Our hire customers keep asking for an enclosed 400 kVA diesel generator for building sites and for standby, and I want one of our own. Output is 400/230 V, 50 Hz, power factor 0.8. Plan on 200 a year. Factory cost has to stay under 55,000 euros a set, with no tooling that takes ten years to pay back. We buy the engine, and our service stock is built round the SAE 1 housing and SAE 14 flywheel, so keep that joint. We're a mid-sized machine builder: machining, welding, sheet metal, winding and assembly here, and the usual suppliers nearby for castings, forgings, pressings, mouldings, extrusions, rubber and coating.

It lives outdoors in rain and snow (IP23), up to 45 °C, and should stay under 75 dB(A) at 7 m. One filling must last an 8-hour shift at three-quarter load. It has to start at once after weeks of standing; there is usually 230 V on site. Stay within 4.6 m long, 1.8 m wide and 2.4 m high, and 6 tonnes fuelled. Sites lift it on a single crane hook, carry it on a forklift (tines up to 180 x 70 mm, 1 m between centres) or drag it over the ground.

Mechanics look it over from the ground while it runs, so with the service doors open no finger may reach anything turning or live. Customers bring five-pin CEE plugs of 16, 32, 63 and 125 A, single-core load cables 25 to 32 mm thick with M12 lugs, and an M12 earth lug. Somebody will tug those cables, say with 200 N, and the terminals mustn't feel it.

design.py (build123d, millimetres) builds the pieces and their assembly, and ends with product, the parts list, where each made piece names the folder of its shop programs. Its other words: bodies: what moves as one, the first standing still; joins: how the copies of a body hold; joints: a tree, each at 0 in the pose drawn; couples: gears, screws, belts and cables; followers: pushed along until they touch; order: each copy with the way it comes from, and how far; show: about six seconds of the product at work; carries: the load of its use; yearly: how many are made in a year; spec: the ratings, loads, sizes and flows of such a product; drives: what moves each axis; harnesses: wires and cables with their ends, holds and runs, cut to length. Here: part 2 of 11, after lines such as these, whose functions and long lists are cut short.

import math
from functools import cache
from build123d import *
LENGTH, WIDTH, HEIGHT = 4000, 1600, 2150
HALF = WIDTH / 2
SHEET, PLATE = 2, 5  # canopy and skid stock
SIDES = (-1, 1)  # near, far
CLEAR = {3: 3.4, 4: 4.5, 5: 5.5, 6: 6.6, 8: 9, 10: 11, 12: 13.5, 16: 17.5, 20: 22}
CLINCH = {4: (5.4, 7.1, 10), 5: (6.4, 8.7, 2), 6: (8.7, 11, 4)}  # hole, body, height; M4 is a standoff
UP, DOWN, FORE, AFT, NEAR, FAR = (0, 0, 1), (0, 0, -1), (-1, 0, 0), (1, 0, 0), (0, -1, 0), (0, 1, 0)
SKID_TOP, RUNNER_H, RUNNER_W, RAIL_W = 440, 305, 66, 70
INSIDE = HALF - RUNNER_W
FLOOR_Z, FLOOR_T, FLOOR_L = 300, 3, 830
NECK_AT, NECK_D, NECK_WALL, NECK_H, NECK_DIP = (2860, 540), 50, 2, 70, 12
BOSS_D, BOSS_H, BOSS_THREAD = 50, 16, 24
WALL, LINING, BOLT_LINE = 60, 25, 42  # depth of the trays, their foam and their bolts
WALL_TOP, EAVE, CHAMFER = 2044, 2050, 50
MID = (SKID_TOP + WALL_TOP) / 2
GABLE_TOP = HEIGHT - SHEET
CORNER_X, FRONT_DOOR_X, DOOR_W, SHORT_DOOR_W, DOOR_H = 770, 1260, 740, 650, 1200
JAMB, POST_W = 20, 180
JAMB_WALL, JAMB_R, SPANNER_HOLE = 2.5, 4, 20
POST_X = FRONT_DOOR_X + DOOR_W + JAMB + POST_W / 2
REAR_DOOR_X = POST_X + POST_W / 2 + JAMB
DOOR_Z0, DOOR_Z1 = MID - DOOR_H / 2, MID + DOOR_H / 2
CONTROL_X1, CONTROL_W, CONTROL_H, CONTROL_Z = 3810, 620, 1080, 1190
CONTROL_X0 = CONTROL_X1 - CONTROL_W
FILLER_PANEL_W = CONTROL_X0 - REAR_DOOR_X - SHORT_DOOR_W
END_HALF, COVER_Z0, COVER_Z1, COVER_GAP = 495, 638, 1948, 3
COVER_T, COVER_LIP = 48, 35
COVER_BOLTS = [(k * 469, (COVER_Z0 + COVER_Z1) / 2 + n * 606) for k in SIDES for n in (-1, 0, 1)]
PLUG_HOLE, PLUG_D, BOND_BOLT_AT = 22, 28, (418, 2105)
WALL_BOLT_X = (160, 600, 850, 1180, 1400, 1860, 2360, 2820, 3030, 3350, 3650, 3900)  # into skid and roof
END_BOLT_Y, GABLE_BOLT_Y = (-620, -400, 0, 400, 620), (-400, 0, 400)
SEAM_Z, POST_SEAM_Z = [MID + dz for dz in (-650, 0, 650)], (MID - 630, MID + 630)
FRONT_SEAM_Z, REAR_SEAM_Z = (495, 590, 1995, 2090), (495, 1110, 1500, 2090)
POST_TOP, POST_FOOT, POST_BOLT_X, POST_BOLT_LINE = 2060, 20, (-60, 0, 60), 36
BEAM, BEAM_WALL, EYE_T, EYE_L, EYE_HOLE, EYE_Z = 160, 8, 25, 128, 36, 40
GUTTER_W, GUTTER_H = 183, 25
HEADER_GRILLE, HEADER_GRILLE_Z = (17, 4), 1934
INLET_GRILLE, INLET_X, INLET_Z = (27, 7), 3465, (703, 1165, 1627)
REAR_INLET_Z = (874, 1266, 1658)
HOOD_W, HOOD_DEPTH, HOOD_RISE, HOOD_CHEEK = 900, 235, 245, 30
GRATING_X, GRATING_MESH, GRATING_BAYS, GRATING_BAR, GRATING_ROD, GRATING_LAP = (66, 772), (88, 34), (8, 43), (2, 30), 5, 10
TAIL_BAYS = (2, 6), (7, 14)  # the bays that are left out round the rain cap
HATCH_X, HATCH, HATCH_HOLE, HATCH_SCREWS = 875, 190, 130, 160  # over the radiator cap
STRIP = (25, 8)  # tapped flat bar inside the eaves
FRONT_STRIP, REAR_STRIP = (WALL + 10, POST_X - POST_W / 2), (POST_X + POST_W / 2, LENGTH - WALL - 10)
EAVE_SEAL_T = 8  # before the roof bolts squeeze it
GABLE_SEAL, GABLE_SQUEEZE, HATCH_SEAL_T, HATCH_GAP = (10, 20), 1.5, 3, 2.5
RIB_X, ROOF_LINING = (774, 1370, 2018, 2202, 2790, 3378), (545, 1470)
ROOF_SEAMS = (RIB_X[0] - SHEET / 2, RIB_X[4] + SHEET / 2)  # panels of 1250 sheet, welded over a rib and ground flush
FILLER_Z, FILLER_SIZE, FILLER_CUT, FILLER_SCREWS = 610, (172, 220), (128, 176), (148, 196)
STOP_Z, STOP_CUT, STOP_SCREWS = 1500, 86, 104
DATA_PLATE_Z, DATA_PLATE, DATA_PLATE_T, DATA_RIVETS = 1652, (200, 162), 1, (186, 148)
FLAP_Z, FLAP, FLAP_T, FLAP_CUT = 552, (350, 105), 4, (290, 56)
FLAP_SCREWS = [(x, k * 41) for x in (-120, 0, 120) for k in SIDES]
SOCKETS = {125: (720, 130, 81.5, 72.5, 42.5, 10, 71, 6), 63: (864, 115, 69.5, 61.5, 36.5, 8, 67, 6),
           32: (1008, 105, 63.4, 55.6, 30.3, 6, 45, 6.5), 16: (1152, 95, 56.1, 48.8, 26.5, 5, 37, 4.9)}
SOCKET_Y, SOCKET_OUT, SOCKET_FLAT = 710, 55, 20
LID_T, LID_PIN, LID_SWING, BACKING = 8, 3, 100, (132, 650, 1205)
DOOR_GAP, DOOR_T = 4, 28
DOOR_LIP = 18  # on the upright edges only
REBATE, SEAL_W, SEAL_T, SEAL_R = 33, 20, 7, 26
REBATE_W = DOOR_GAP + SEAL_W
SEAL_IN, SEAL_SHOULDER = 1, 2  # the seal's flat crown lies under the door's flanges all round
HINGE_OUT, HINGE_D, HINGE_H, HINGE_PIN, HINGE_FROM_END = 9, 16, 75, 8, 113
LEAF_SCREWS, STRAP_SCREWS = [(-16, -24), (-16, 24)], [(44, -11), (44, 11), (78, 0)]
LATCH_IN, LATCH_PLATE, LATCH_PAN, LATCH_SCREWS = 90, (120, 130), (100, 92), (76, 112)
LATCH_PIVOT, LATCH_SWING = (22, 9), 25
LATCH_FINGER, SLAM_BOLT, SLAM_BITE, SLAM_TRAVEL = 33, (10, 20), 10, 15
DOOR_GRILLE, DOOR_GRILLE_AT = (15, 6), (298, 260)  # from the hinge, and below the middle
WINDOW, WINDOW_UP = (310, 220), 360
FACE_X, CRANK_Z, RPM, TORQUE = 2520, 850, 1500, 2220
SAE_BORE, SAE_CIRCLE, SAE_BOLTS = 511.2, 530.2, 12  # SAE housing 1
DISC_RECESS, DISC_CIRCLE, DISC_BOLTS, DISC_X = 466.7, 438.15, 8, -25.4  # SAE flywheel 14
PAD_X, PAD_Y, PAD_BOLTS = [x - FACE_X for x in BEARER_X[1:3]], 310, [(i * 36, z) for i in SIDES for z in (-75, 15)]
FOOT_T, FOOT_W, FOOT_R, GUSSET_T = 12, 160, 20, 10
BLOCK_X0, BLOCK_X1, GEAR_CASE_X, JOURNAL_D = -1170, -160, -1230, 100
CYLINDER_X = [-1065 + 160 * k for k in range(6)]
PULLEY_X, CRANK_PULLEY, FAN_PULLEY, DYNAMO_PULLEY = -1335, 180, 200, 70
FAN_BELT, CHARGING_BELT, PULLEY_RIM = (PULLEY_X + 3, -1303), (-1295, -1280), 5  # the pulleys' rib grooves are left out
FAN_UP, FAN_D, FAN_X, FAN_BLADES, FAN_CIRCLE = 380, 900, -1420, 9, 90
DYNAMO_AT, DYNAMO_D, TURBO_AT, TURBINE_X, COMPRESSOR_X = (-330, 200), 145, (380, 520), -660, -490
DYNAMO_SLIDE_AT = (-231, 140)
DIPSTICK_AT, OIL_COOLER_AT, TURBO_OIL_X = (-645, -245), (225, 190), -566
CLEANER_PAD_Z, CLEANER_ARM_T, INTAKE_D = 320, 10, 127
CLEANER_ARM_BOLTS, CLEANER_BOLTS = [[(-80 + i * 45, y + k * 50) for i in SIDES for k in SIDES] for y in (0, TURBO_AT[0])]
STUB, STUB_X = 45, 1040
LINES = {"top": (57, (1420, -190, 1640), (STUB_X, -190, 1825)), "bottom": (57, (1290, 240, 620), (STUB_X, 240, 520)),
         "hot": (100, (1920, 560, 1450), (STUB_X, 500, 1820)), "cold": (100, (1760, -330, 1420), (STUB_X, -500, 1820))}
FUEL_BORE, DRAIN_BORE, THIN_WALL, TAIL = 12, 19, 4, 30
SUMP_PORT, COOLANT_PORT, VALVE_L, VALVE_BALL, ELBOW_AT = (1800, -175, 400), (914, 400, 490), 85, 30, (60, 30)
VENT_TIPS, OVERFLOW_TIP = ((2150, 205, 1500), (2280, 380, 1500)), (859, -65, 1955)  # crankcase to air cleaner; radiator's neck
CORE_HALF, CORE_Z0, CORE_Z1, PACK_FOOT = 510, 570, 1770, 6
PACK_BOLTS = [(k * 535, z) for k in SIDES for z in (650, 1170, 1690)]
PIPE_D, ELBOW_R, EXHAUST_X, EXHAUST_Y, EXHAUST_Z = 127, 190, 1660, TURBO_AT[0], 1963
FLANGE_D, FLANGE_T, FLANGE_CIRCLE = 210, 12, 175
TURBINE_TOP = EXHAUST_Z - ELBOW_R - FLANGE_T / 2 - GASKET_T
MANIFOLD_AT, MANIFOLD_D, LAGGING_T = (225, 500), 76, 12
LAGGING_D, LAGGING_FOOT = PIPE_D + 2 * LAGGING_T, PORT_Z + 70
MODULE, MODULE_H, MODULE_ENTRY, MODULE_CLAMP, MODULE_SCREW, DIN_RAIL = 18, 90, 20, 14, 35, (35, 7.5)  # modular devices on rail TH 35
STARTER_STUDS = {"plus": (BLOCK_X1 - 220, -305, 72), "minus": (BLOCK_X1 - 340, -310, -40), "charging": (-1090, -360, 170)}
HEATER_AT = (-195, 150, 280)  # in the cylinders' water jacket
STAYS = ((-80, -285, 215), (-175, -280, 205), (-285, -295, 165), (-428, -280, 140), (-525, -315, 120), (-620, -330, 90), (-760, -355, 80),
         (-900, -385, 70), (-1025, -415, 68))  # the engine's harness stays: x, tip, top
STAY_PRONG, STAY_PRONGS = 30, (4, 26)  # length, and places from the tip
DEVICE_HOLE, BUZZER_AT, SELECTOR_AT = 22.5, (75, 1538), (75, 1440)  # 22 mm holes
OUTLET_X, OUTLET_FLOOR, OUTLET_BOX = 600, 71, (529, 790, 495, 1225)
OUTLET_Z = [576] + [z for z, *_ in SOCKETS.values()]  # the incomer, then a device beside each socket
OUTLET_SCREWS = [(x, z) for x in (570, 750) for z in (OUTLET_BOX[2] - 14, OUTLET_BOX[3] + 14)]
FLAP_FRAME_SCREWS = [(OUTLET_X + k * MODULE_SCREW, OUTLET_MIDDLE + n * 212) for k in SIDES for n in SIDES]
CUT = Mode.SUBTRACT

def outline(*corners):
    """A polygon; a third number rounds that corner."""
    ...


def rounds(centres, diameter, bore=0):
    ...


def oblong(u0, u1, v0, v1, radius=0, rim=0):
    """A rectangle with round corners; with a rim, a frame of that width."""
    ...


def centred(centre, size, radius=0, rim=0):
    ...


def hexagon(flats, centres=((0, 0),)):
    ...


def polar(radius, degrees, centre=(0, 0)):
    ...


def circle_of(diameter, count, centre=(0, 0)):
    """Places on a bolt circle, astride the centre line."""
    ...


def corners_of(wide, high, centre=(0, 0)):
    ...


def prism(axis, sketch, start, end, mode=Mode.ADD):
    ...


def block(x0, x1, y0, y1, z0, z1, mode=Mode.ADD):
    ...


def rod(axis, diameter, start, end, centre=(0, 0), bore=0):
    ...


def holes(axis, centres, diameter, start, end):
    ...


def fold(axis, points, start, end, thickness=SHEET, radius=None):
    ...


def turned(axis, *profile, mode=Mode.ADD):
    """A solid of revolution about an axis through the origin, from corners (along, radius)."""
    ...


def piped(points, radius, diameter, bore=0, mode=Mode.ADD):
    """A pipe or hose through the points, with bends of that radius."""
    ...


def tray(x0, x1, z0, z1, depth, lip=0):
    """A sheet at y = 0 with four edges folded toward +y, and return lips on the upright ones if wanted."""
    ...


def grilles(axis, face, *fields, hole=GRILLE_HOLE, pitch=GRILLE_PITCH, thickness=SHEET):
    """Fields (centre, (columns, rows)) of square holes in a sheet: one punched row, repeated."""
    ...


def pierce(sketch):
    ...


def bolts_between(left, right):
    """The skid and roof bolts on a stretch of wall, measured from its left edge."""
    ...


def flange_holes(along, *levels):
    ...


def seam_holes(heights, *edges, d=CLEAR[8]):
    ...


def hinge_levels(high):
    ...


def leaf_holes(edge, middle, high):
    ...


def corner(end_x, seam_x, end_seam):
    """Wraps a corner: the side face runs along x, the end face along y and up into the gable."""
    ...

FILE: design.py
def make_near_rear_corner():
    with BuildPart() as part:
        corner(LENGTH, REAR_DOOR_X + DOOR_W, REAR_SEAM_Z)
        leaf_holes(LENGTH - REAR_DOOR_X - DOOR_W, MID, DOOR_H)
        mirror(about=Plane.XZ, mode=Mode.REPLACE)
        grilles("Y", -SHEET, *[((LENGTH - INLET_X, z), INLET_GRILLE) for z in INLET_Z])
    return part.part


def socket_screws(amps):
    return corners_of(*[SOCKETS[amps][1] - 18] * 2)


def lid_hinge(amps):
    return -SOCKET_OUT - LID_T / 2, SOCKETS[amps][2] / 2 + 18


def make_far_rear_corner():
    with BuildPart() as part:
        corner(LENGTH, CONTROL_X1, REAR_SEAM_Z)
        leaf_holes(LENGTH - CONTROL_X1, CONTROL_Z, CONTROL_H)
        for amps, (z, _, shroud, *_) in SOCKETS.items():
            holes("X", [(HALF - SOCKET_Y, z)], shroud + 23, 0, SHEET)
            holes("X", [(HALF - SOCKET_Y + u, z + v) for u, v in socket_screws(amps)], CLEAR[5], 0, SHEET)
        for z in OUTLET_Z:
            prism("X", centred((HALF - OUTLET_X, z), (46, 4 * MODULE + 1)), 0, SHEET, CUT)
            for k in SIDES:  # a screwdriver reaches the terminals through these slots when the flap's frame is off
                prism("X", centred((HALF - OUTLET_X + k * MODULE_SCREW, z - MODULE / 2), (9, 5 * MODULE - 4), 4), 0, SHEET, CUT)
        holes("X", [(HALF - u, z) for u, z in OUTLET_SCREWS], CLEAR[5], 0, SHEET)
        holes("X", [(HALF - u, z) for u, z in FLAP_FRAME_SCREWS], CLINCH[5][0], 0, SHEET)
    return part.part


def make_side_panel():
    """Turned over, it serves the far side."""
    wide = FRONT_DOOR_X - CORNER_X
    with BuildPart() as part:
        tray(0, wide, SKID_TOP, WALL_TOP, WALL)
        flange_holes(bolts_between(CORNER_X, FRONT_DOOR_X), SKID_TOP, WALL_TOP)
        seam_holes(SEAM_Z, 0)
        leaf_holes(wide, MID, DOOR_H)
    return part.part


def sill(left, right):
    tray(0, abs(right - left), SKID_TOP, DOOR_Z0, WALL)
    flange_holes(bolts_between(left, right), SKID_TOP)
    seam_holes(POST_SEAM_Z[:1], 0, abs(right - left), d=SPANNER_HOLE)


def header(left, right):
    tray(0, abs(right - left), DOOR_Z1, WALL_TOP, WALL)
    flange_holes(bolts_between(left, right), WALL_TOP)
    seam_holes(POST_SEAM_Z[1:], 0, abs(right - left), d=SPANNER_HOLE)
    grilles("Y", 0, ((abs(right - left) / 2, HEADER_GRILLE_Z), HEADER_GRILLE))


def make_sill():
    with BuildPart() as part:
        sill(FRONT_DOOR_X, FRONT_DOOR_X + DOOR_W)
    return part.part


def make_short_sill():
    with BuildPart() as part:
        sill(REAR_DOOR_X + SHORT_DOOR_W, REAR_DOOR_X)
    return part.part


def make_header():
    with BuildPart() as part:
        header(FRONT_DOOR_X, FRONT_DOOR_X + DOOR_W)
    return part.part


def make_short_header():
    with BuildPart() as part:
        header(REAR_DOOR_X + SHORT_DOOR_W, REAR_DOOR_X)
    return part.part


def make_header_baffle():
    """Screens a header's grille, and is open below."""
    with BuildPart() as part:
        fold("X", [(30, -35), (30, 70), (SHEET, 70)], -280, 280)
    return part.part


def make_control_sill():
    with BuildPart() as part:
        tray(0, CONTROL_W, SKID_TOP, CONTROL_Z - CONTROL_H / 2, WALL)
        flange_holes(bolts_between(CONTROL_X1, CONTROL_X0), SKID_TOP)
        pierce(centred((CONTROL_W / 2, FLAP_Z), FLAP_CUT, 25))
        pierce(rounds([(CONTROL_W / 2 + u, FLAP_Z + v) for u, v in FLAP_SCREWS], CLEAR[5]))
    return part.part


def make_control_header():
    with BuildPart() as part:
        tray(0, CONTROL_W, CONTROL_Z + CONTROL_H / 2, WALL_TOP, WALL)
        flange_holes(bolts_between(CONTROL_X1, CONTROL_X0), WALL_TOP)
    return part.part


def make_filler_panel():
    middle = FILLER_PANEL_W / 2
    with BuildPart() as part:
        tray(0, FILLER_PANEL_W, SKID_TOP, WALL_TOP, WALL)
        flange_holes(bolts_between(CONTROL_X0, CONTROL_X0 - FILLER_PANEL_W), SKID_TOP, WALL_TOP)
        leaf_holes(FILLER_PANEL_W, MID, DOOR_H)
        pierce(centred((middle, FILLER_Z), FILLER_CUT, 15))
        pierce(rounds([(middle, STOP_Z)], STOP_CUT))
        pierce(rounds(corners_of(*FILLER_SCREWS, (middle, FILLER_Z)) + circle_of(STOP_SCREWS, 4, (middle, STOP_Z)), CLEAR[5]))
        pierce(rounds(corners_of(*DATA_RIVETS, (middle, DATA_PLATE_Z)), 3.1))
    return part.part


def make_jamb():
    with BuildPart() as part:
        prism("Z", oblong(-JAMB / 2, JAMB / 2, 0, WALL, JAMB_R, JAMB_WALL), SKID_TOP, WALL_TOP)
        holes("X", [(BOLT_LINE, z) for z in POST_SEAM_Z], CLEAR[8], -JAMB, 0)
        holes("X", [(BOLT_LINE, z) for z in POST_SEAM_Z], SPANNER_HOLE, 0, JAMB)
    return part.part


def rebate(wide, high):
    prism("Y", oblong(0, wide, -high / 2, high / 2), REBATE, REBATE + SHEET)
    prism("Y", centred((wide / 2, 0), (wide - 2 * REBATE_W, high - 2 * REBATE_W), SEAL_R - SEAL_W), REBATE, REBATE + SHEET, CUT)


def make_rebate():
    """The frame in a doorway that carries the seal and takes the latch."""
    with BuildPart() as part:
        rebate(DOOR_W, DOOR_H)
    return part.part


def make_short_rebate():
    with BuildPart() as part:
        rebate(SHORT_DOOR_W, DOOR_H)
    return part.part


def make_control_rebate():
    with BuildPart() as part:
        rebate(CONTROL_W, CONTROL_H)
    return part.part


def seal(wide, high):
    ring = prism("Y", centred((wide / 2, 0), (wide - 2 * SEAL_IN, high - 2 * SEAL_IN), SEAL_R, SEAL_W), REBATE - SEAL_T, REBATE)
    fillet(ring.edges().group_by(Axis.Y)[0], SEAL_SHOULDER)


def make_door_seal():
    with BuildPart() as part:
        seal(DOOR_W, DOOR_H)
    return part.part


def make_short_door_seal():
    with BuildPart() as part:
        seal(SHORT_DOOR_W, DOOR_H)
    return part.part


def make_control_door_seal():
    with BuildPart() as part:
        seal(CONTROL_W, CONTROL_H)
    return part.part


def make_end_sill():
    with BuildPart() as part:
        tray(-END_HALF, END_HALF, SKID_TOP, COVER_Z0, WALL)
        flange_holes(GABLE_BOLT_Y, SKID_TOP)
        seam_holes(FRONT_SEAM_Z[:2], -END_HALF, END_HALF)
    return part.part


def make_end_header():
    with BuildPart() as part:
        tray(-END_HALF, END_HALF, COVER_Z1, GABLE_TOP, WALL)
        flange_holes(GABLE_BOLT_Y, GABLE_TOP)
        seam_holes(FRONT_SEAM_Z[2:], -END_HALF, END_HALF)
        pierce(rounds([BOND_BOLT_AT], CLEAR[10]))
    return part.part


def make_end_cover():
    """Its bolts sit on the return lips, behind plugged holes."""
    with BuildPart() as part:
        tray(COVER_GAP - END_HALF, END_HALF - COVER_GAP, COVER_Z0 + COVER_GAP, COVER_Z1 - COVER_GAP, COVER_T, COVER_LIP)
        holes("Y", COVER_BOLTS, CLEAR[8], 0, COVER_T)
        pierce(rounds(COVER_BOLTS, PLUG_HOLE))
    return part.part


def make_cover_rail():
    """Angle on a front corner that the end cover is bolted to"""
    middle, half = (COVER_Z0 + COVER_Z1) / 2, (COVER_Z1 - COVER_Z0) / 2 - 5
    with BuildPart() as part:
        fold("Z", [(0, WALL), (0, COVER_T), (46, COVER_T)], -half, half)
        holes("Y", [(END_HALF + x, z - middle) for x, z in COVER_BOLTS[:3]], CLEAR[8], COVER_T, COVER_T + SHEET)
    return part.part


def make_cover_plug():
    with BuildPart() as part:
        r = PLUG_HOLE / 2
        turned("Z", (2.5, 0), (2.5, PLUG_D / 2 - 3), (1, PLUG_D / 2), (0, PLUG_D / 2), (0, r), (-SHEET, r), (-SHEET, r + 0.6), (-6, r - 0.5),
               (-6, r - 2), (0, r - 2), (0, 0))
    return part.part


def make_rear_panel():
    """The air inlet at the alternator end"""
    with BuildPart() as part:
        tray(-END_HALF, END_HALF, SKID_TOP, GABLE_TOP, WALL)
        flange_holes(GABLE_BOLT_Y, SKID_TOP, GABLE_TOP)
        seam_holes(REAR_SEAM_Z, -END_HALF, END_HALF)
        grilles("Y", 0, *[((0, z), INLET_GRILLE) for z in REAR_INLET_Z])
    return part.part


HOOD_SLOPE = math.degrees(math.atan2(HOOD_RISE, HOOD_DEPTH))
HOOD_BLADE = math.hypot(HOOD_RISE, HOOD_DEPTH)


def make_inlet_hood():
    """A sloping blade between two cheeks, from the sill of the lowest holes to above the highest: it turns the air upward, and rain runs
    back out of the grille. Drawn with the blade flat."""
    zone, upward = 2 * SHEET, 90 - HOOD_SLOPE
    foot = zone / math.tan(math.radians(upward))
    cheek = outline((foot, zone), (HOOD_BLADE, zone), polar(HOOD_CHEEK, upward, (HOOD_BLADE, zone)),
                    polar(HOOD_RISE + HOOD_CHEEK, upward, (foot, zone)))
    with BuildPart() as part:
        fold("Y", [(-HOOD_W / 2, 2 * zone), (-HOOD_W / 2, 0), (HOOD_W / 2, 0), (HOOD_W / 2, 2 * zone)], foot, HOOD_BLADE)
        block(-HOOD_W, HOOD_W, 0, HOOD_BLADE, zone, 2 * zone, CUT)
        for k in SIDES:
            prism("X", cheek, k * HOOD_W / 2, k * (HOOD_W / 2 - SHEET))
    return part.part


def make_post():
    with BuildPart() as part:
        fold("Z", [(-POST_W / 2, WALL), (-POST_W / 2, 0), (POST_W / 2, 0), (POST_W / 2, WALL)], SKID_TOP, POST_TOP, PLATE)
        holes("X", [(BOLT_LINE, z) for z in POST_SEAM_Z], CLEAR[8], -POST_W, POST_W)
    return part.part


def make_post_foot():
    half = POST_W / 2 - PLATE
    with BuildPart() as part:
        prism("Z", outline((-half, PLATE, PLATE), (half, PLATE, PLATE), (half, WALL), (-half, WALL)), 0, POST_FOOT)
        holes("Z", [(x, POST_BOLT_LINE) for x in POST_BOLT_X], CLEAR[12], 0, POST_FOOT)
    return part.part


def make_lifting_beam():
    with BuildPart() as part:
        prism("Y", centred((0, 0), (BEAM, BEAM), 2 * BEAM_WALL, BEAM_WALL), PLATE - HALF, HALF - PLATE)
    return part.part


def make_lifting_eye():
    """Stands across the beam, so that the pin of a 6.5 t shackle goes in along the trough."""
    high = HEIGHT - POST_TOP
    with BuildPart() as part:
        prism("Y", outline((-EYE_L / 2, 0), (EYE_L / 2, 0), (48, high, 40), (-48, high, 40)), -EYE_T / 2, EYE_T / 2)
        holes("Y", [(0, EYE_Z)], EYE_HOLE, -EYE_T, EYE_T)
    return part.part


def make_gutter():
    """Closes the trough between the two roofs, and sheds their rain over the posts"""
    half, reach = GUTTER_W / 2, HALF - WALL - 5
    with BuildPart() as part:
        fold("Y", [(-half, GUTTER_H), (-half, 0), (half, 0), (half, GUTTER_H)], -reach, reach)
        block(2 * SHEET - half, half - 2 * SHEET, -HALF, HALF, 0, SHEET)
        prism("Z", centred((0, 0), (EYE_L + 16, EYE_T + 24), 8), 0, SHEET, CUT)  # room for the eye's weld
    return part.part


def roof(x0, x1, gable_x=None):
    eaves = [(HALF - WALL, EAVE), (HALF, EAVE), (HALF, HEIGHT - CHAMFER), (HALF - CHAMFER, HEIGHT)]
    fold("X", eaves + [(-y, z) for y, z in eaves[::-1]], x0, x1)
    holes("Z", [(x, k * (HALF - BOLT_LINE)) for x in WALL_BOLT_X if x0 < x < x1 for k in SIDES], CLEAR[8], EAVE, EAVE + SHEET)
    if gable_x:
        holes("Z", [(gable_x, y) for y in GABLE_BOLT_Y], CLEAR[8], GABLE_TOP, HEIGHT)


GRATING_HALF = GRATING_BAYS[1] * GRATING_MESH[1] / 2


def make_roof_grating():
    """Bearing bars along x and cross rods, banded all round and round the rain cap."""
    bar, deep = GRATING_BAR
    xs, ys = ([start + k * pitch for k in range(bays + 1)] for start, pitch, bays in
              zip((GRATING_X[0] + bar / 2, -GRATING_HALF), GRATING_MESH, GRATING_BAYS))
    (x0, x1), (y0, y1) = ([line[k] for k in ends] for line, ends in zip((xs, ys), TAIL_BAYS))
    with BuildPart() as part:
        for u0, u1, v0, v1 in ((xs[0], xs[-1], ys[0], ys[-1]), (x0, x1, y0, y1)):
            prism("Z", oblong(u0 - bar / 2, u1 + bar / 2, v0 - bar / 2, v1 + bar / 2, rim=bar), -deep, 0)
        with Locations(*[(sum(GRATING_X) / 2, y, -deep / 2) for y in ys[1:-1]]):
            Box(xs[-1] - xs[0], bar, deep)
        with Locations(*[(x, 0, -GRATING_ROD / 2) for x in xs[1:-1]]):
            Box(GRATING_ROD, 2 * GRATING_HALF, GRATING_ROD)
        block(x0 + bar / 2, x1 - bar / 2, y0 + bar / 2, y1 - bar / 2, -deep, 0, CUT)
    return part.part


def make_gable_seal():
    """Glued inside the end of the roof; it bears on a corner's gable and closes the joint between them"""
    (thick, wide), end, low = GABLE_SEAL, HALF - END_HALF - 2 * SHEET, EAVE + SHEET
    slant = SHEET * math.tan(math.radians(22.5))
    with BuildPart() as part:
        prism("X", outline((SHEET, low, SHEET), (SHEET, HEIGHT - CHAMFER - slant, SHEET), (CHAMFER + slant, GABLE_TOP, SHEET), (end, GABLE_TOP),
                           (end, GABLE_TOP - wide), (CHAMFER + wide / 2, GABLE_TOP - wide), (SHEET + wide, HEIGHT - CHAMFER - wide / 2),
                           (SHEET + wide, low)), -thick / 2, thick / 2)
    return part.part


def make_outlet_roof():
    """Over the hot-air chamber."""
    with BuildPart() as part:
        roof(SHEET, ROOF_SEAMS[0], BOLT_LINE)
        prism("Z", oblong(GRATING_X[0] + GRATING_LAP, GRATING_X[1] - 2 * GRATING_LAP, GRATING_LAP - GRATING_HALF, GRATING_HALF - GRATING_LAP, 10),
              GABLE_TOP, HEIGHT, CUT)
    return part.part


def make_front_roof():
    with BuildPart() as part:
        roof(ROOF_SEAMS[0], POST_X - POST_W / 2)
        prism("Z", centred((HATCH_X, 0), (HATCH_HOLE, HATCH_HOLE), 15), GABLE_TOP, HEIGHT, CUT)
        holes("Z", corners_of(HATCH_SCREWS, HATCH_SCREWS, (HATCH_X, 0)), CLEAR[8], GABLE_TOP, HEIGHT)
    return part.part


def make_middle_roof():
    with BuildPart() as part:
        roof(POST_X + POST_W / 2, ROOF_SEAMS[1])
    return part.part


def make_rear_roof():
    with BuildPart() as part:
        roof(ROOF_SEAMS[1], LENGTH - SHEET, LENGTH - BOLT_LINE)
    return part.part


def make_roof_rib():
    low, side = EAVE + SHEET + STRIP[1], HALF - SHEET
    edge = [(side, low), (side, HEIGHT - CHAMFER - 1, 3), (HALF - CHAMFER - 1, GABLE_TOP, 3)]
    with BuildPart() as part:
        prism("X", outline(*edge, *[(-c[0], *c[1:]) for c in edge[::-1]]), 0, SHEET)
        fold("Y", [(0, low + 20), (0, EAVE + 3), (25, EAVE + 3)], WALL + 5 - HALF, HALF - WALL - 5)
    return part.part


def make_roof_hatch():
    with BuildPart() as part:
        prism("Z", centred((0, 0), (HATCH, HATCH), 15), 0, SHEET)
        holes("Z", corners_of(HATCH_SCREWS, HATCH_SCREWS), CLEAR[8], 0, SHEET)
    return part.part


def make_hatch_seal():
    half = HATCH_SEAL_T / 2
    with BuildPart() as part:
        prism("Z", centred((0, 0), (HATCH, HATCH), 15), -half, half)
        prism("Z", centred((0, 0), (HATCH_HOLE, HATCH_HOLE), 15), -half, half, CUT)
        holes("Z", corners_of(HATCH_SCREWS, HATCH_SCREWS), CLEAR[8], -half, half)
    return part.part


def make_hatch_ring():
    """Under the roof, tapped for the hatch's screws"""
    with BuildPart() as part:
        prism("Z", centred((0, 0), (HATCH, HATCH), 15), -STRIP[1], 0)
        prism("Z", centred((0, 0), (HATCH_HOLE, HATCH_HOLE), 15), -STRIP[1], 0, CUT)
        holes("Z", corners_of(HATCH_SCREWS, HATCH_SCREWS), 8, -STRIP[1], 0)
    return part.part


def eave_strip(x0, x1):
    block(x0, x1, -STRIP[0] / 2, STRIP[0] / 2, 0, STRIP[1])
    holes("Z", [(x, 0) for x in WALL_BOLT_X if x0 < x < x1], 8, 0, STRIP[1])


def make_front_eave_strip():
    with BuildPart() as part:
        eave_strip(*FRONT_STRIP)
    return part.part


def make_rear_eave_strip():
    with BuildPart() as part:
        eave_strip(*REAR_STRIP)
    return part.part


def eave_seal(x0, x1):
    half = EAVE_SEAL_T / 2
    block(x0, x1, 3, WALL, -half, half)
    holes("Z", [(x, BOLT_LINE) for x in WALL_BOLT_X if x0 < x < x1], CLEAR[8], -half, half)


def make_front_eave_seal():
    with BuildPart() as part:
        eave_seal(2 * SHEET, POST_X - POST_W / 2)
    return part.part


def make_rear_eave_seal():
    with BuildPart() as part:
        eave_seal(POST_X + POST_W / 2, LENGTH - 2 * SHEET)
    return part.part


def make_bulkhead():
    """Parts the engine room from the hot-air chamber"""
    wing, low = HALF - SHEET - LINING - 1, SKID_TOP + 6
    edge = [(INSIDE - 8, FLOOR_Z + 2), (INSIDE - 8, low), (wing, low), (wing, WALL_TOP - 6), (HALF - WALL - 5, WALL_TOP - 6), (HALF - WALL - 5, EAVE)]
    with BuildPart() as part:
        prism("X", outline(*edge, *[(-y, z) for y, z in edge[::-1]]), 0, SHEET)
        prism("X", oblong(-CORE_HALF, CORE_HALF, CORE_Z0, CORE_Z1, 10), 0, SHEET, CUT)
        prism("X", centred((EXHAUST_Y, EXHAUST_Z + 100), (LAGGING_D + 8, LAGGING_D + 208), LAGGING_D / 2 + 2), 0, SHEET, CUT)
        holes("X", [(k * (HALF - BOLT_LINE), z) for k in SIDES for z in SEAM_Z] + PACK_BOLTS, CLEAR[8], 0, SHEET)
    return part.part


def edge_seal(y0, y1):
    """Grips the bulkhead's upper edge; the roof's rib squeezes its sponge head"""
    prism("Y", oblong(-4, SHEET + 2, -12, 4.5, 1), y0, y1)
    block(0, SHEET, y0, y1, -12, 0, CUT)


def make_long_edge_seal():
    with BuildPart() as part:
        edge_seal(WALL + 5 - HALF, EXHAUST_Y - 180)
    return part.part


def make_short_edge_seal():
    with BuildPart() as part:
        edge_seal(EXHAUST_Y + 180, HALF - WALL - 5)
    return part.part


# Acoustic foam
def lining(wide, high):
    prism("Y", centred((0, 0), (wide, high)), 0, LINING)


def make_corner_lining():
    with BuildPart() as part:
        lining(CORNER_X - 80, WALL_TOP - SKID_TOP - 10)
    return part.part


def make_side_lining():
    with BuildPart() as part:
        lining(FRONT_DOOR_X - CORNER_X - 60, WALL_TOP - SKID_TOP - 10)
    return part.part


def make_end_lining():
    with BuildPart() as part:
        lining(HALF - END_HALF - 10, WALL_TOP - SKID_TOP - 10)
    return part.part


def make_cover_lining():
    with BuildPart() as part:
        lining(2 * END_HALF - 84, COVER_Z1 - COVER_Z0 - 84)
    return part.part


def make_hood_lining():
    with BuildPart() as part:
        lining(HOOD_W - 10, 240)
    return part.part


def make_roof_lining():
    with BuildPart() as part:
        lining(*ROOF_LINING)
    return part.part


def make_hatch_lining():
    with BuildPart() as part:
        lining(*ROOF_LINING)
        prism("Y", centred((-ROOF_LINING[0] / 2, 0), (2 * HATCH + 10, HATCH + 10)), 0, LINING, CUT)
    return part.part


# ---------------------------------------------------------------- Fittings in the walls
def make_data_plate():
    with BuildPart() as part:
        prism("Y", centred((0, 0), DATA_PLATE, 3), -DATA_PLATE_T, 0)
        holes("Y", corners_of(*DATA_RIVETS), 3.1, -DATA_PLATE_T, 0)
    return part.part


def make_cable_flap():
    """Slit rubber through which the load cables leave."""
    with BuildPart() as part:
        prism("Y", centred((0, 0), FLAP, 40), -FLAP_T, 0)
        holes("Y", FLAP_SCREWS, CLEAR[5], -FLAP_T, 0)
        prism("Y", centred((0, 0), (FLAP_CUT[0] - 20, 2)), -FLAP_T, 0, CUT)
        for x in range(-100, 101, 50):
            prism("Y", centred((x, 0), (2, FLAP_CUT[1] - 8)), -FLAP_T, 0, CUT)
    return part.part


FILLER_DEPTH, FILLER_SPOUT = 85, (40, -30)  # the pocket; length and height of its hose spout


def make_filler_pocket():
    pocket, at = (FILLER_CUT[0] - 1, FILLER_CUT[1] - 1), (0, FILLER_SPOUT[1])
    with BuildPart() as part:
        prism("Y", centred((0, 0), FILLER_SIZE, 14), -4, 0)
        prism("Y", centred((0, 0), pocket, 15), 0, FILLER_DEPTH)
        prism("Y", centred((0, 0), (pocket[0] - 6, pocket[1] - 6), 12), -4, FILLER_DEPTH - 3, CUT)
        rod("Y", NECK_D, 30, FILLER_DEPTH + FILLER_SPOUT[0], at)
        holes("Y", [at], NECK_D - 6, 30, FILLER_DEPTH + FILLER_SPOUT[0])
        holes("Y", corners_of(*FILLER_SCREWS), CLEAR[5], -4, 0)
    return part.part


def make_filler_cap():
    with BuildPart() as part:
        turned("Y", (8, 0), (8, 38, 6), (46, 38), (46, NECK_D / 2), (30, NECK_D / 2), (30, 0))
        holes("Y", circle_of(82, 12), 12, 8, 46)
        rod("Y", 20, 4, 8)
    return part.part


STOP_DEPTH = 36


def make_stop_shroud():
    r = STOP_CUT / 2 - 0.5
    with BuildPart() as part:
        turned("Y", (-3, r - 3), (-3, STOP_SCREWS / 2 + 7), (0, STOP_SCREWS / 2 + 7), (0, r), (STOP_DEPTH + 3, r - 2),
               (STOP_DEPTH + 3, DEVICE_HOLE / 2),
               (STOP_DEPTH, DEVICE_HOLE / 2), (STOP_DEPTH, r - 5))
        holes("Y", circle_of(STOP_SCREWS, 4), CLEAR[5], -3, 0)
    return part.part


def socket(amps):
    """IEC 60309 face: key and earth at the bottom."""
    _, flange, outside, inside, circle, pin, length, key = SOCKETS[amps]
    floor = length + 1 - SOCKET_OUT
    prism("Y", centred((0, 0), (flange, flange), 8), -6, 0)
    level = OUTLET_FLOOR - MODULE_ENTRY
    rod("Y", outside + 22, -SOCKET_OUT, level + 14)
    block(-outside, -SOCKET_FLAT, level - 14, level + 14, -outside, outside, CUT)
    holes("X", [(level, k * outside / 5) for k in range(-2, 3)], pin + 1, -SOCKET_FLAT, 0)  # terminals
    prism("Y", rounds([(0, 0)], outside + 1.4, inside - 2.5), -SOCKET_OUT, floor, CUT)
    prism("Y", oblong(-3.6, 3.6, -outside / 2 - key - 0.6, -inside / 2), -SOCKET_OUT, floor, CUT)
    holes("Y", [polar(circle / 2, -90)], pin + 2.4, -SOCKET_OUT, floor)
    holes("Y", [polar(circle / 2, -90 + 72 * k) for k in range(1, 5)], pin + 0.4, -SOCKET_OUT, floor)
    holes("Y", socket_screws(amps), CLEAR[5], -6, 0)
    y, z = lid_hinge(amps)
    for k in SIDES:
        prism("X", outline((y - 4, z - 4, 3), (-SOCKET_OUT, z - 4), (-SOCKET_OUT, z - 12), (y + 20, z - 12), (y + 4, z + 4, 3), (y - 4, z + 4, 3)),
              k * 10, k * 15)
    rod("X", LID_PIN, -10, 10, (y, z))


def socket_cap(amps):
    across, (y, z) = SOCKETS[amps][2] + 24, lid_hinge(amps)
    turned("Y", (-SOCKET_OUT, 0), (-SOCKET_OUT, across / 2), (-SOCKET_OUT - LID_T, across / 2, 4), (-SOCKET_OUT - LID_T, 0))
    prism("X", oblong(y - LID_T / 2, y + LID_T / 2, -z - LID_T / 2, z + LID_T / 2, 3), -9.8, 9.8)
    holes("X", [(y, z)], LID_PIN + 0.2, -10, 10)


def make_socket_16():
    with BuildPart() as part:
        socket(16)
    return part.part


def make_socket_cap_16():
    with BuildPart() as part:
        socket_cap(16)
    return part.part


def make_socket_32():
    with BuildPart() as part:
        socket(32)
    return part.part


def make_socket_cap_32():
    with BuildPart() as part:
        socket_cap(32)
    return part.part


def make_socket_63():
    with BuildPart() as part:
        socket(63)
    return part.part


def make_socket_cap_63():
    with BuildPart() as part:
        socket_cap(63)
    return part.part


def make_socket_125():
    with BuildPart() as part:
        socket(125)
    return part.part


def make_socket_cap_125():
    with BuildPart() as part:
        socket_cap(125)
    return part.part


# ---------------------------------------------------------------- Doors
# x from the hinge side of the doorway, y inward, z from its middle. A door hinged on the right hangs the other way up.
def door(wide, high):
    tray(DOOR_GAP, wide - DOOR_GAP, DOOR_GAP - high / 2, high / 2 - DOOR_GAP, DOOR_T, DOOR_LIP)
    pierce(rounds([(u, z + v) for z in hinge_levels(high) for u, v in STRAP_SCREWS], CLEAR[6]))
    pierce(centred((wide - LATCH_IN - 1.5, 0), (LATCH_PAN[0] + 4, LATCH_PAN[1] + 1), 10))
    pierce(rounds(corners_of(*LATCH_SCREWS, (wide - LATCH_IN, 0)), CLINCH[5][0]))


def make_plain_door():
    with BuildPart() as part:
        door(DOOR_W, DOOR_H)
    return part.part


def make_grille_door():
    with BuildPart() as part:
        door(DOOR_W, DOOR_H)
        grilles("Y", 0, (DOOR_GRILLE_AT, DOOR_GRILLE))
    return part.part


def make_short_door():
    with BuildPart() as part:
        door(SHORT_DOOR_W, DOOR_H)
    return part.part


def make_control_door():
    with BuildPart() as part:
        door(CONTROL_W, CONTROL_H)
        pierce(centred((CONTROL_W / 2, WINDOW_UP), WINDOW, 20))
    return part.part


DOOR_BAFFLE = (500, 230, 75)


def make_door_baffle():
    """Behind a door's grille; the air leaves above and below"""
    wide, high, deep = DOOR_BAFFLE
    with BuildPart() as part:
        fold("Z", [(wide / 2, SHEET), (wide / 2, deep), (-wide / 2, deep), (-wide / 2, SHEET)], -high / 2, high / 2)
    return part.part


def door_lining(wide, high, top=None):
    inset = DOOR_GAP + DOOR_LIP + 1
    prism("Y", oblong(inset, wide - inset, inset - high / 2, top or high / 2 - inset), SHEET, SHEET + LINING)
    for centre, size in [((wide - LATCH_IN, 0), (150, 150)), *[((inset, z), (140, 56)) for z in hinge_levels(high)]]:
        prism("Y", centred(centre, size), SHEET, SHEET + LINING, CUT)


def make_plain_door_lining():
    with BuildPart() as part:
        door_lining(DOOR_W, DOOR_H)
    return part.part


def make_grille_door_lining():
    with BuildPart() as part:
        door_lining(DOOR_W, DOOR_H)
        prism("Y", centred(DOOR_GRILLE_AT, (DOOR_BAFFLE[0] + 40, DOOR_BAFFLE[1] + 10)), SHEET, SHEET + LINING, CUT)
    return part.part


def make_short_door_lining():
    with BuildPart() as part:
        door_lining(SHORT_DOOR_W, DOOR_H)
    return part.part


def make_control_door_lining():
    with BuildPart() as part:
        door_lining(CONTROL_W, CONTROL_H, -110)
    return part.part


def make_door_stiffener():
    """Channel across the control door, between window and lining."""
    with BuildPart() as part:
        fold("X", [(SHEET, -108), (DOOR_T - SHEET, -108), (DOOR_T - SHEET, 85), (SHEET, 85)], DOOR_GAP + DOOR_LIP + 1, CONTROL_W - LATCH_IN - 75)
    return part.part


def make_window_gasket():
    wide, high = WINDOW
    with BuildPart() as part:
        prism("Y", centred((0, 0), WINDOW, 20, 8), -1, SHEET + 3)
        prism("Y", centred((0, 0), (wide + 24, high + 24), 32, 20), SHEET, SHEET + 3)
    return part.part


def make_window_pane():
    with BuildPart() as part:
        prism("Y", centred((0, 0), (WINDOW[0] + 20, WINDOW[1] + 20), 30), SHEET + 3, SHEET + 7)
    return part.part


def make_hinge_leaf():
    """The fixed half: two knuckles and the pin."""
    pivot, inner = (0, -HINGE_OUT), HINGE_H / 4
    with BuildPart() as part:
        prism("Y", oblong(-25, -1, -HINGE_H / 2, HINGE_H / 2, 3), -4, 0)
        block(-HINGE_D / 2 - 1, 0, -4, 0, -inner, inner, CUT)
        rod("Z", HINGE_PIN, -inner, inner, pivot)
        for k in SIDES:
            rod("Z", HINGE_D, k * inner, k * HINGE_H / 2, pivot)
        holes("Y", LEAF_SCREWS, CLEAR[6], -4, 0)
    return part.part


def make_hinge_strap():
    pivot, half = (0, -HINGE_OUT), HINGE_H / 4 - 0.1
    with BuildPart() as part:
        prism("Y", outline((1, -half), (52, -half), (88, -8, 6), (88, 8, 6), (52, half), (1, half)), -4, 0)
        rod("Z", HINGE_D, -half, half, pivot)
        holes("Z", [pivot], HINGE_PIN + 0.1, -half, half)
        holes("Y", STRAP_SCREWS, CLEAR[6], -4, 0)
    return part.part


def make_latch_pan():
    (wide, high), (thick, broad), behind = LATCH_PAN, SLAM_BOLT, REBATE + SHEET
    with BuildPart() as part:
        prism("Y", centred((0, 0), LATCH_PLATE, 16), -3, 0)
        chamfer(part.edges().group_by(Axis.Y)[0], 2)
        prism("Y", centred((0, 0), LATCH_PAN, 10), 0, 24)
        prism("X", oblong(20, behind + thick + 3, -broad / 2 - 3, broad / 2 + 3, 3), -SLAM_TRAVEL - 3, wide / 2)  # the bolt's case
        prism("X", centred((behind + thick / 2, 0), (thick + 0.2, broad + 0.2)), -SLAM_TRAVEL, wide / 2, CUT)
        prism("Y", oblong(-22, wide / 2 - 4, 8 - high / 2, high / 2 - 8, 6), -3, 22, CUT)
        holes("Y", [(-20, 0)], 56, -3, 22)
        block(4, LATCH_PIVOT[0] + 2, 22, behind, -5.5, 5.5, CUT)
        rod("Z", 6, -high / 2, high / 2, LATCH_PIVOT)
        holes("Y", corners_of(*LATCH_SCREWS), CLEAR[5], -3, 0)
    return part.part


def make_latch_paddle():
    """Pulled outward, it draws the bolt back with its finger."""
    (x, y), half = LATCH_PIVOT, LATCH_PAN[1] / 2 - 8.1
    with BuildPart() as part:
        prism("Y", oblong(-20, x + 6, -half, half, 5), -2, 3)
        rod("Z", 14, -half, half, LATCH_PIVOT)
        rod("Y", 20, -4, 3, (2, 0))
        block(x - 2, x + 2, y, y + LATCH_FINGER, -5, 5)
        rod("Z", 5, -5, 5, (x, y + LATCH_FINGER))
        holes("Z", [LATCH_PIVOT], 6.1, -half, half)
        prism("Y", centred((2, 0), (2, 9)), -4, -1, CUT)
    return part.part


def make_latch_bolt():
    """Sprung out behind the rebate. Its bevel lets the door be slammed, and its ramp draws the door onto the seal"""
    (thick, broad), behind, tip = SLAM_BOLT, REBATE + SHEET, LATCH_IN - REBATE_W + SLAM_BITE
    with BuildPart() as part:
        prism("Z", outline((0, behind), (tip - 5, behind), (tip, behind + 2.5), (tip - SLAM_BITE - 1, behind + thick), (0, behind + thick)),
              -broad / 2, broad / 2)
        block(LATCH_PIVOT[0] - 2.5, LATCH_PIVOT[0] + 2.5 + SLAM_TRAVEL, behind, behind + thick, -5.5, 5.5, CUT)
    return part.part


# ---------------------------------------------------------------- Engine, bought complete
def on_engine(x, y, z):
    return x - FACE_X, y, z - CRANK_Z


def engine_stub(line, *onward, radius):
    """A hose stub that looks forward, and the pipe behind it."""
    bore, tip, _ = LINES[line]
    x, y, z = on_engine(*tip)
    piped([(x, y, z), *[(x + dx, y + dy, z + dz) for dx, dy, dz in onward]], radius, bore)
    holes("X", [(y, z)], bore - 6, x, x + STUB)

def engine_fittings():
    with BuildPart(mode=Mode.PRIVATE) as part:
        covers = [(x, -20) for x in CYLINDER_X[1:4]]
        for x, z in covers:  # crankcase covers, and the sump's ribs under them
            prism("Y", centred((x, z), (120, 130), 18), 210, 216)
            prism("X", outline((175, -122), (215, -122), (175, -340)), x + 75, x + 85)
        prism("Y", hexagon(13, [bolt for cover in covers for bolt in corners_of(90, 100, cover)]), 216, 221)
        prism("Z", hexagon(22, [(x, 150) for x in CYLINDER_X]), 580, 592)  # head bolts
        prism("Z", hexagon(13, [(x, 72) for x in CYLINDER_X]), 720, 726)  # rocker cover's bolts
        prism("Z", hexagon(16, [(x + k * 40, 205) for x in CYLINDER_X for k in SIDES]), -129, -122)  # sump bolts
        mirror(about=Plane.XZ)
        prism("X", hexagon(10, circle_of(126, 6, OIL_COOLER_AT)), -440, -435)
        piped([(DIPSTICK_AT[0], -170, -200), (*DIPSTICK_AT, -150), (*DIPSTICK_AT, 250)], 30, 10)
        rod("Y", 40, DIPSTICK_AT[1] - 6, DIPSTICK_AT[1] + 6, (DIPSTICK_AT[0], 266), 26)  # dipstick's ring
    return part.part


def harness_stay(x, tip, top):
    prongs = [corner for back in STAY_PRONGS for corner in ((x + 8, tip + back - 4), (x + STAY_PRONG, tip + back - 4),
                                                            (x + STAY_PRONG, tip + back + 4), (x + 8, tip + back + 4))]
    with BuildPart(mode=Mode.PRIVATE) as part:
        prism("Z", outline((x - 8, tip), *prongs[1:], (x + 8, -145), (x - 8, -145)), top - 5, top)
    return part.part


def belt_adjuster(centre, size):
    """A slide on the gear case that carries a driven pulley: a jack screw pushes it away from the crankshaft, and four bolts in slots clamp it."""
    face, half, bolts = GEAR_CASE_X - 12, size / 2, corners_of(size - 28, size - 44)
    with BuildPart(mode=Mode.PRIVATE) as slide:
        prism("X", centred((0, 0), (size, size), 14), face, GEAR_CASE_X)
        for bolt in bolts:
            prism("X", centred(bolt, (11, 27), 5), face, GEAR_CASE_X, CUT)
        prism("X", rounds(bolts, 10), face, GEAR_CASE_X)
        prism("X", hexagon(16, bolts), face - 7, face)
        block(face - 10, GEAR_CASE_X, -15, 15, -half - 30, -half - 16)
        rod("Z", 10, -half - 44, -half, (face + 1, 0))
        prism("Z", hexagon(16, [(face + 1, 0)]), -half - 51, -half - 44)
    return Pos(0, *centre) * Rot(math.degrees(math.atan2(-centre[0], centre[1])), 0, 0) * slide.part


def make_engine_block():
    with BuildPart() as part:
        waist = [(210, -110), (210, 110, 30), (150, 200, 30), (150, 440), (165, 440), (165, 580)]
        prism("X", outline(*waist, *[(-c[0], *c[1:]) for c in waist[::-1]]), BLOCK_X0, BLOCK_X1)
        for x in CYLINDER_X[1:]:
            prism("X", outline((-222, -110), (222, -110), (222, 120), (162, 430), (-162, 430), (-222, 120)), x - 88, x - 72)  # webs
        prism("X", oblong(-135, 135, 520, 720, 45), BLOCK_X0 + 20, BLOCK_X1 - 20)  # rocker cover
        rod("Z", 70, 720, 750, (CYLINDER_X[1], 0))  # oil filler
        prism("Y", outline((BLOCK_X0, -110), (BLOCK_X1, -110), (BLOCK_X1, -250, 20), (-240, -260), (-290, -470, 30), (-880, -470, 30), (-950, -260),
                           (BLOCK_X0, -250, 20)), -175, 175)  # sump
        prism("X", outline((-200, -230, 60), (200, -230, 60), (250, 200, 80), (150, 560, 70), (-150, 560, 70), (-250, 200, 80)),
              GEAR_CASE_X, BLOCK_X0)
        prism("X", outline((-110, -215), (-458, 150, 30), (-458, 260, 30), (-120, 535)), GEAR_CASE_X, GEAR_CASE_X + 16)  # carries the charging alternator
        add([belt_adjuster((0, FAN_UP), 160), belt_adjuster(DYNAMO_SLIDE_AT, 110)])
        rod("X", DYNAMO_D + 20, GEAR_CASE_X - 12, GEAR_CASE_X, DYNAMO_AT)  # the slide's collar round the charging alternator
        holes("X", [DYNAMO_AT], DYNAMO_D, GEAR_CASE_X - 20, GEAR_CASE_X)
        holes("X", [DYNAMO_AT], DYNAMO_D + 14, GEAR_CASE_X, GEAR_CASE_X + 16)
        x, y, z = on_engine(*VENT_TIPS[0])
        prism("Y", centred((x, z - 10), (130, 80), 20), 100, y - TAIL - 5)  # oil separator of the crankcase vent
        rod("Y", DRAIN_BORE, y - TAIL - 5, y, (x, z), DRAIN_BORE - 4)
        x, y, z = on_engine(*SUMP_PORT)
        holes("Y", [(x, z)], BOSS_THREAD, y, y + 30)
        for k in SIDES:
            prism("Y", rounds([(x, 400) for x in CYLINDER_X], 36), k * 147, k * 150, CUT)  # core plugs
        block(BLOCK_X0, BLOCK_X1, -226, 226, -122, -102)  # sump flange
        rod("X", 590, BLOCK_X1, 0)  # flywheel housing
        block(BLOCK_X1 + 10, -10, -80, 80, 270, CLEANER_PAD_Z)
        for x in PAD_X:
            block(x - FOOT_W / 2, x + FOOT_W / 2, -PAD_Y, PAD_Y, -110, 50)
        rod("X", 110, GEAR_CASE_X - 55, GEAR_CASE_X, (0, FAN_UP))
        rod("X", 50, PULLEY_X, GEAR_CASE_X, (0, FAN_UP))  # fan spindle
        prism("X", oblong(-270, -150, 450, 560, 25), CYLINDER_X[0] - 40, CYLINDER_X[-1] + 40)  # inlet manifold
        engine_stub("cold", (150, 0, 0), (150, 130, -70), radius=80)
        prism("X", oblong(-240, -100, 560, 680, 25), -1040, -930)  # thermostat housing
        engine_stub("top", (115, 0, 0), (115, 0, -130), radius=55)
        rod("X", 150, GEAR_CASE_X + 10, -1050, (240, 150))  # coolant pump
        engine_stub("bottom", (115, 0, 0), (115, 0, 340), radius=55)
        rod("X", 110, -1050, -430, OIL_COOLER_AT)
        rod("X", 140, -460, -440, OIL_COOLER_AT)
        for x in (BLOCK_X0, BLOCK_X1 - 15):  # lifting eyes
            prism("X", oblong(-40, 40, 540, 800, 35), x, x + 15)
            holes("X", [(0, 760)], 40, x, x + 15)
        holes("Y", [HEATER_AT[::2]], BOSS_THREAD, HEATER_AT[1] - 110, HEATER_AT[1])
        holes("X", belt_guard_bolts(), 8, GEAR_CASE_X, GEAR_CASE_X + 18)
        holes("X", [(0, 0)], SAE_BORE, BLOCK_X1 + 20, 0)
        holes("X", [(0, 0)], JOURNAL_D + 0.1, GEAR_CASE_X, 0)
        holes("X", circle_of(SAE_CIRCLE, SAE_BOLTS), 10, -28, 0)
        holes("Z", CLEANER_ARM_BOLTS, 10, CLEANER_PAD_Z - 24, CLEANER_PAD_Z)
        for k in SIDES:
            holes("Y", [(x + u, z) for x in PAD_X for u, z in PAD_BOLTS], 16, k * (PAD_Y - 34), k * PAD_Y)
        add([*engine_fittings().solids(), *[harness_stay(*stay) for stay in STAYS]])
    return part.part


def pulley_rims(diameter, track):
    """The flanges that keep a belt on its track."""
    for k, x in zip(SIDES, track):
        rod("X", diameter + 2 * PULLEY_RIM, x + k * 0.5, x + k * 3, bore=diameter - 10)


def make_crankshaft():
    """With pulley, damper, flywheel and ring gear."""
    r, nose, back = JOURNAL_D / 2, GEAR_CASE_X - 0.1, BLOCK_X1 + 20.1
    with BuildPart() as part:
        turned("X", (PULLEY_X, 0), (PULLEY_X, CRANK_PULLEY / 2), (-1274, CRANK_PULLEY / 2), (-1274, 170, 6), (-1238, 170, 6), (-1238, 70), (nose, 70),
               (nose, r), (back, r), (back, 90),
               (-128, 90), (-128, 251), (-104, 251), (-104, 245), (DISC_X + 7, 245), (DISC_X + 7, DISC_RECESS / 2), (DISC_X, DISC_RECESS / 2),
               (DISC_X, 190), (DISC_X - 25, 185), (DISC_X - 25, 0))
        for track in (FAN_BELT, CHARGING_BELT):
            pulley_rims(CRANK_PULLEY, track)
        holes("X", circle_of(DISC_CIRCLE, DISC_BOLTS), 12, DISC_X - 30, DISC_X)
    return part.part


@cache
def make_turbocharger():
    """With the exhaust manifold and the outlet elbow."""
    (y, z), (x, _, top) = TURBO_AT, on_engine(EXHAUST_X, EXHAUST_Y, TURBINE_TOP)
    with BuildPart() as part:
        rod("X", MANIFOLD_D, CYLINDER_X[0] - 40, CYLINDER_X[-1] + 40, MANIFOLD_AT)
        for port in CYLINDER_X:
            prism("Y", centred((port, 500), (64, 56), 12), 165, 225)
        block(TURBINE_X - 35, TURBINE_X + 35, 225, y, 470, 530)
        for middle, half, radius in ((TURBINE_X, 50, 108), (COMPRESSOR_X, 45, 112)):
            revolve(Plane((0, y, z)) * outline((middle - half, 0), (middle - half, radius, 38), (middle + half, radius, 38), (middle + half, 0)),
                    Axis((0, y, z), AFT))
        rod("X", 80, TURBINE_X, COMPRESSOR_X, TURBO_AT)
        for d, wall_y, level in ((10, 165, 572), (22, 150, 330)):  # the bearing's oil feed and drain
            piped([(TURBO_OIL_X, y, z), (TURBO_OIL_X, y, level), (TURBO_OIL_X, wall_y, level)], 1.5 * d, d)
        rod("X", INTAKE_D, COMPRESSOR_X, COMPRESSOR_X + 55 + STUB, TURBO_AT)
        engine_stub("hot", (110, 0, 0), (110, -120, -53), radius=58)
        piped([(TURBINE_X, y, z), (x, y, z), (x, y, top - 1)], 110, PIPE_D + 6)
        rod("Z", FLANGE_D, top - 18, top, (x, y))
        holes("Z", [(x, y)], PIPE_D - 4, top - 90, top)
        holes("Z", circle_of(FLANGE_CIRCLE, 4, (x, y)), 12, top - 18, top)
        holes("X", [TURBO_AT], INTAKE_D - 8, COMPRESSOR_X + 55, COMPRESSOR_X + 55 + STUB)
    return part.part


def make_heat_jacket():
    """Wrapped round the manifold, the turbine and its elbow."""
    (y, z), (x, _, top), t = TURBO_AT, on_engine(EXHAUST_X, EXHAUST_Y, TURBINE_TOP), LAGGING_T
    with BuildPart() as part:
        rod("X", MANIFOLD_D + 2 * t, CYLINDER_X[0] - 40 - t, CYLINDER_X[-1] + 40 + t, MANIFOLD_AT)
        prism("Y", centred((TURBINE_X, 500), (70 + 2 * t, 60 + 2 * t), t), 225, y)
        revolve(Plane((TURBINE_X, y, z)) * outline((-50 - t, 0), (-50 - t, 108 + t, 38 + t), (50 + t, 108 + t, 38 + t), (50 + t, 0)),
                Axis((0, y, z), AFT))
        piped([(TURBINE_X, y, z), (x, y, z), (x, y, top)], 110, PIPE_D + 6 + 2 * t)
        holes("Z", [(x, y)], FLANGE_D, top - 20, top)
        holes("Z", [(x, y)], PIPE_D - 4, top - 90, top)
        add(make_turbocharger(), mode=CUT)
    return part.part


def make_starter():
    with BuildPart() as part:
        rod("X", 124, BLOCK_X1 - 340, BLOCK_X1, (-290, -20))
        for x in (BLOCK_X1 - 285, BLOCK_X1 - 75):  # joints of the brush cap and the gear head
            prism("X", rounds([(-290, -20)], 130, 120), x, x + 3, CUT)
        rod("X", 64, BLOCK_X1 - 220, BLOCK_X1 - 30, (-305, 62))  # solenoid
        for x, y, z in (STARTER_STUDS["plus"], STARTER_STUDS["minus"]):
            rod("X", 12, x - 25, x, (y, z))
    return part.part


def make_charging_alternator():
    y, z = DYNAMO_AT
    with BuildPart() as part:
        rod("X", DYNAMO_D, -1268, -1090, DYNAMO_AT)
        fillet(part.edges().filter_by(GeomType.CIRCLE), 14)
        prism("X", Pos(y, z) * starred(oblong(-3, 3, DYNAMO_D / 2 - 6, DYNAMO_D), 24), -1138, -1108, CUT)  # vents
        block(BLOCK_X0, BLOCK_X0 + 30, y, -150, z + 15, z + 60)
        rod("X", 20, -1298, -1268, DYNAMO_AT)
        x, *at = STARTER_STUDS["charging"]
        rod("X", 12, x, x + 18, tuple(at))
    return part.part


def make_charging_pulley():
    with BuildPart() as part:
        rod("X", DYNAMO_PULLEY, -1298, -1268.1, bore=20.1)
        pulley_rims(DYNAMO_PULLEY, CHARGING_BELT)
    return part.part


def make_oil_filter():
    with BuildPart() as part:
        block(-400, -360, 210, 300, 40, 90)
        rod("Z", 150, 30, 90, (-380, 320))
        rod("Z", 136, -270, 30, (-380, 320))
        fillet(part.edges().group_by(Axis.Z)[0], 18)
    return part.part
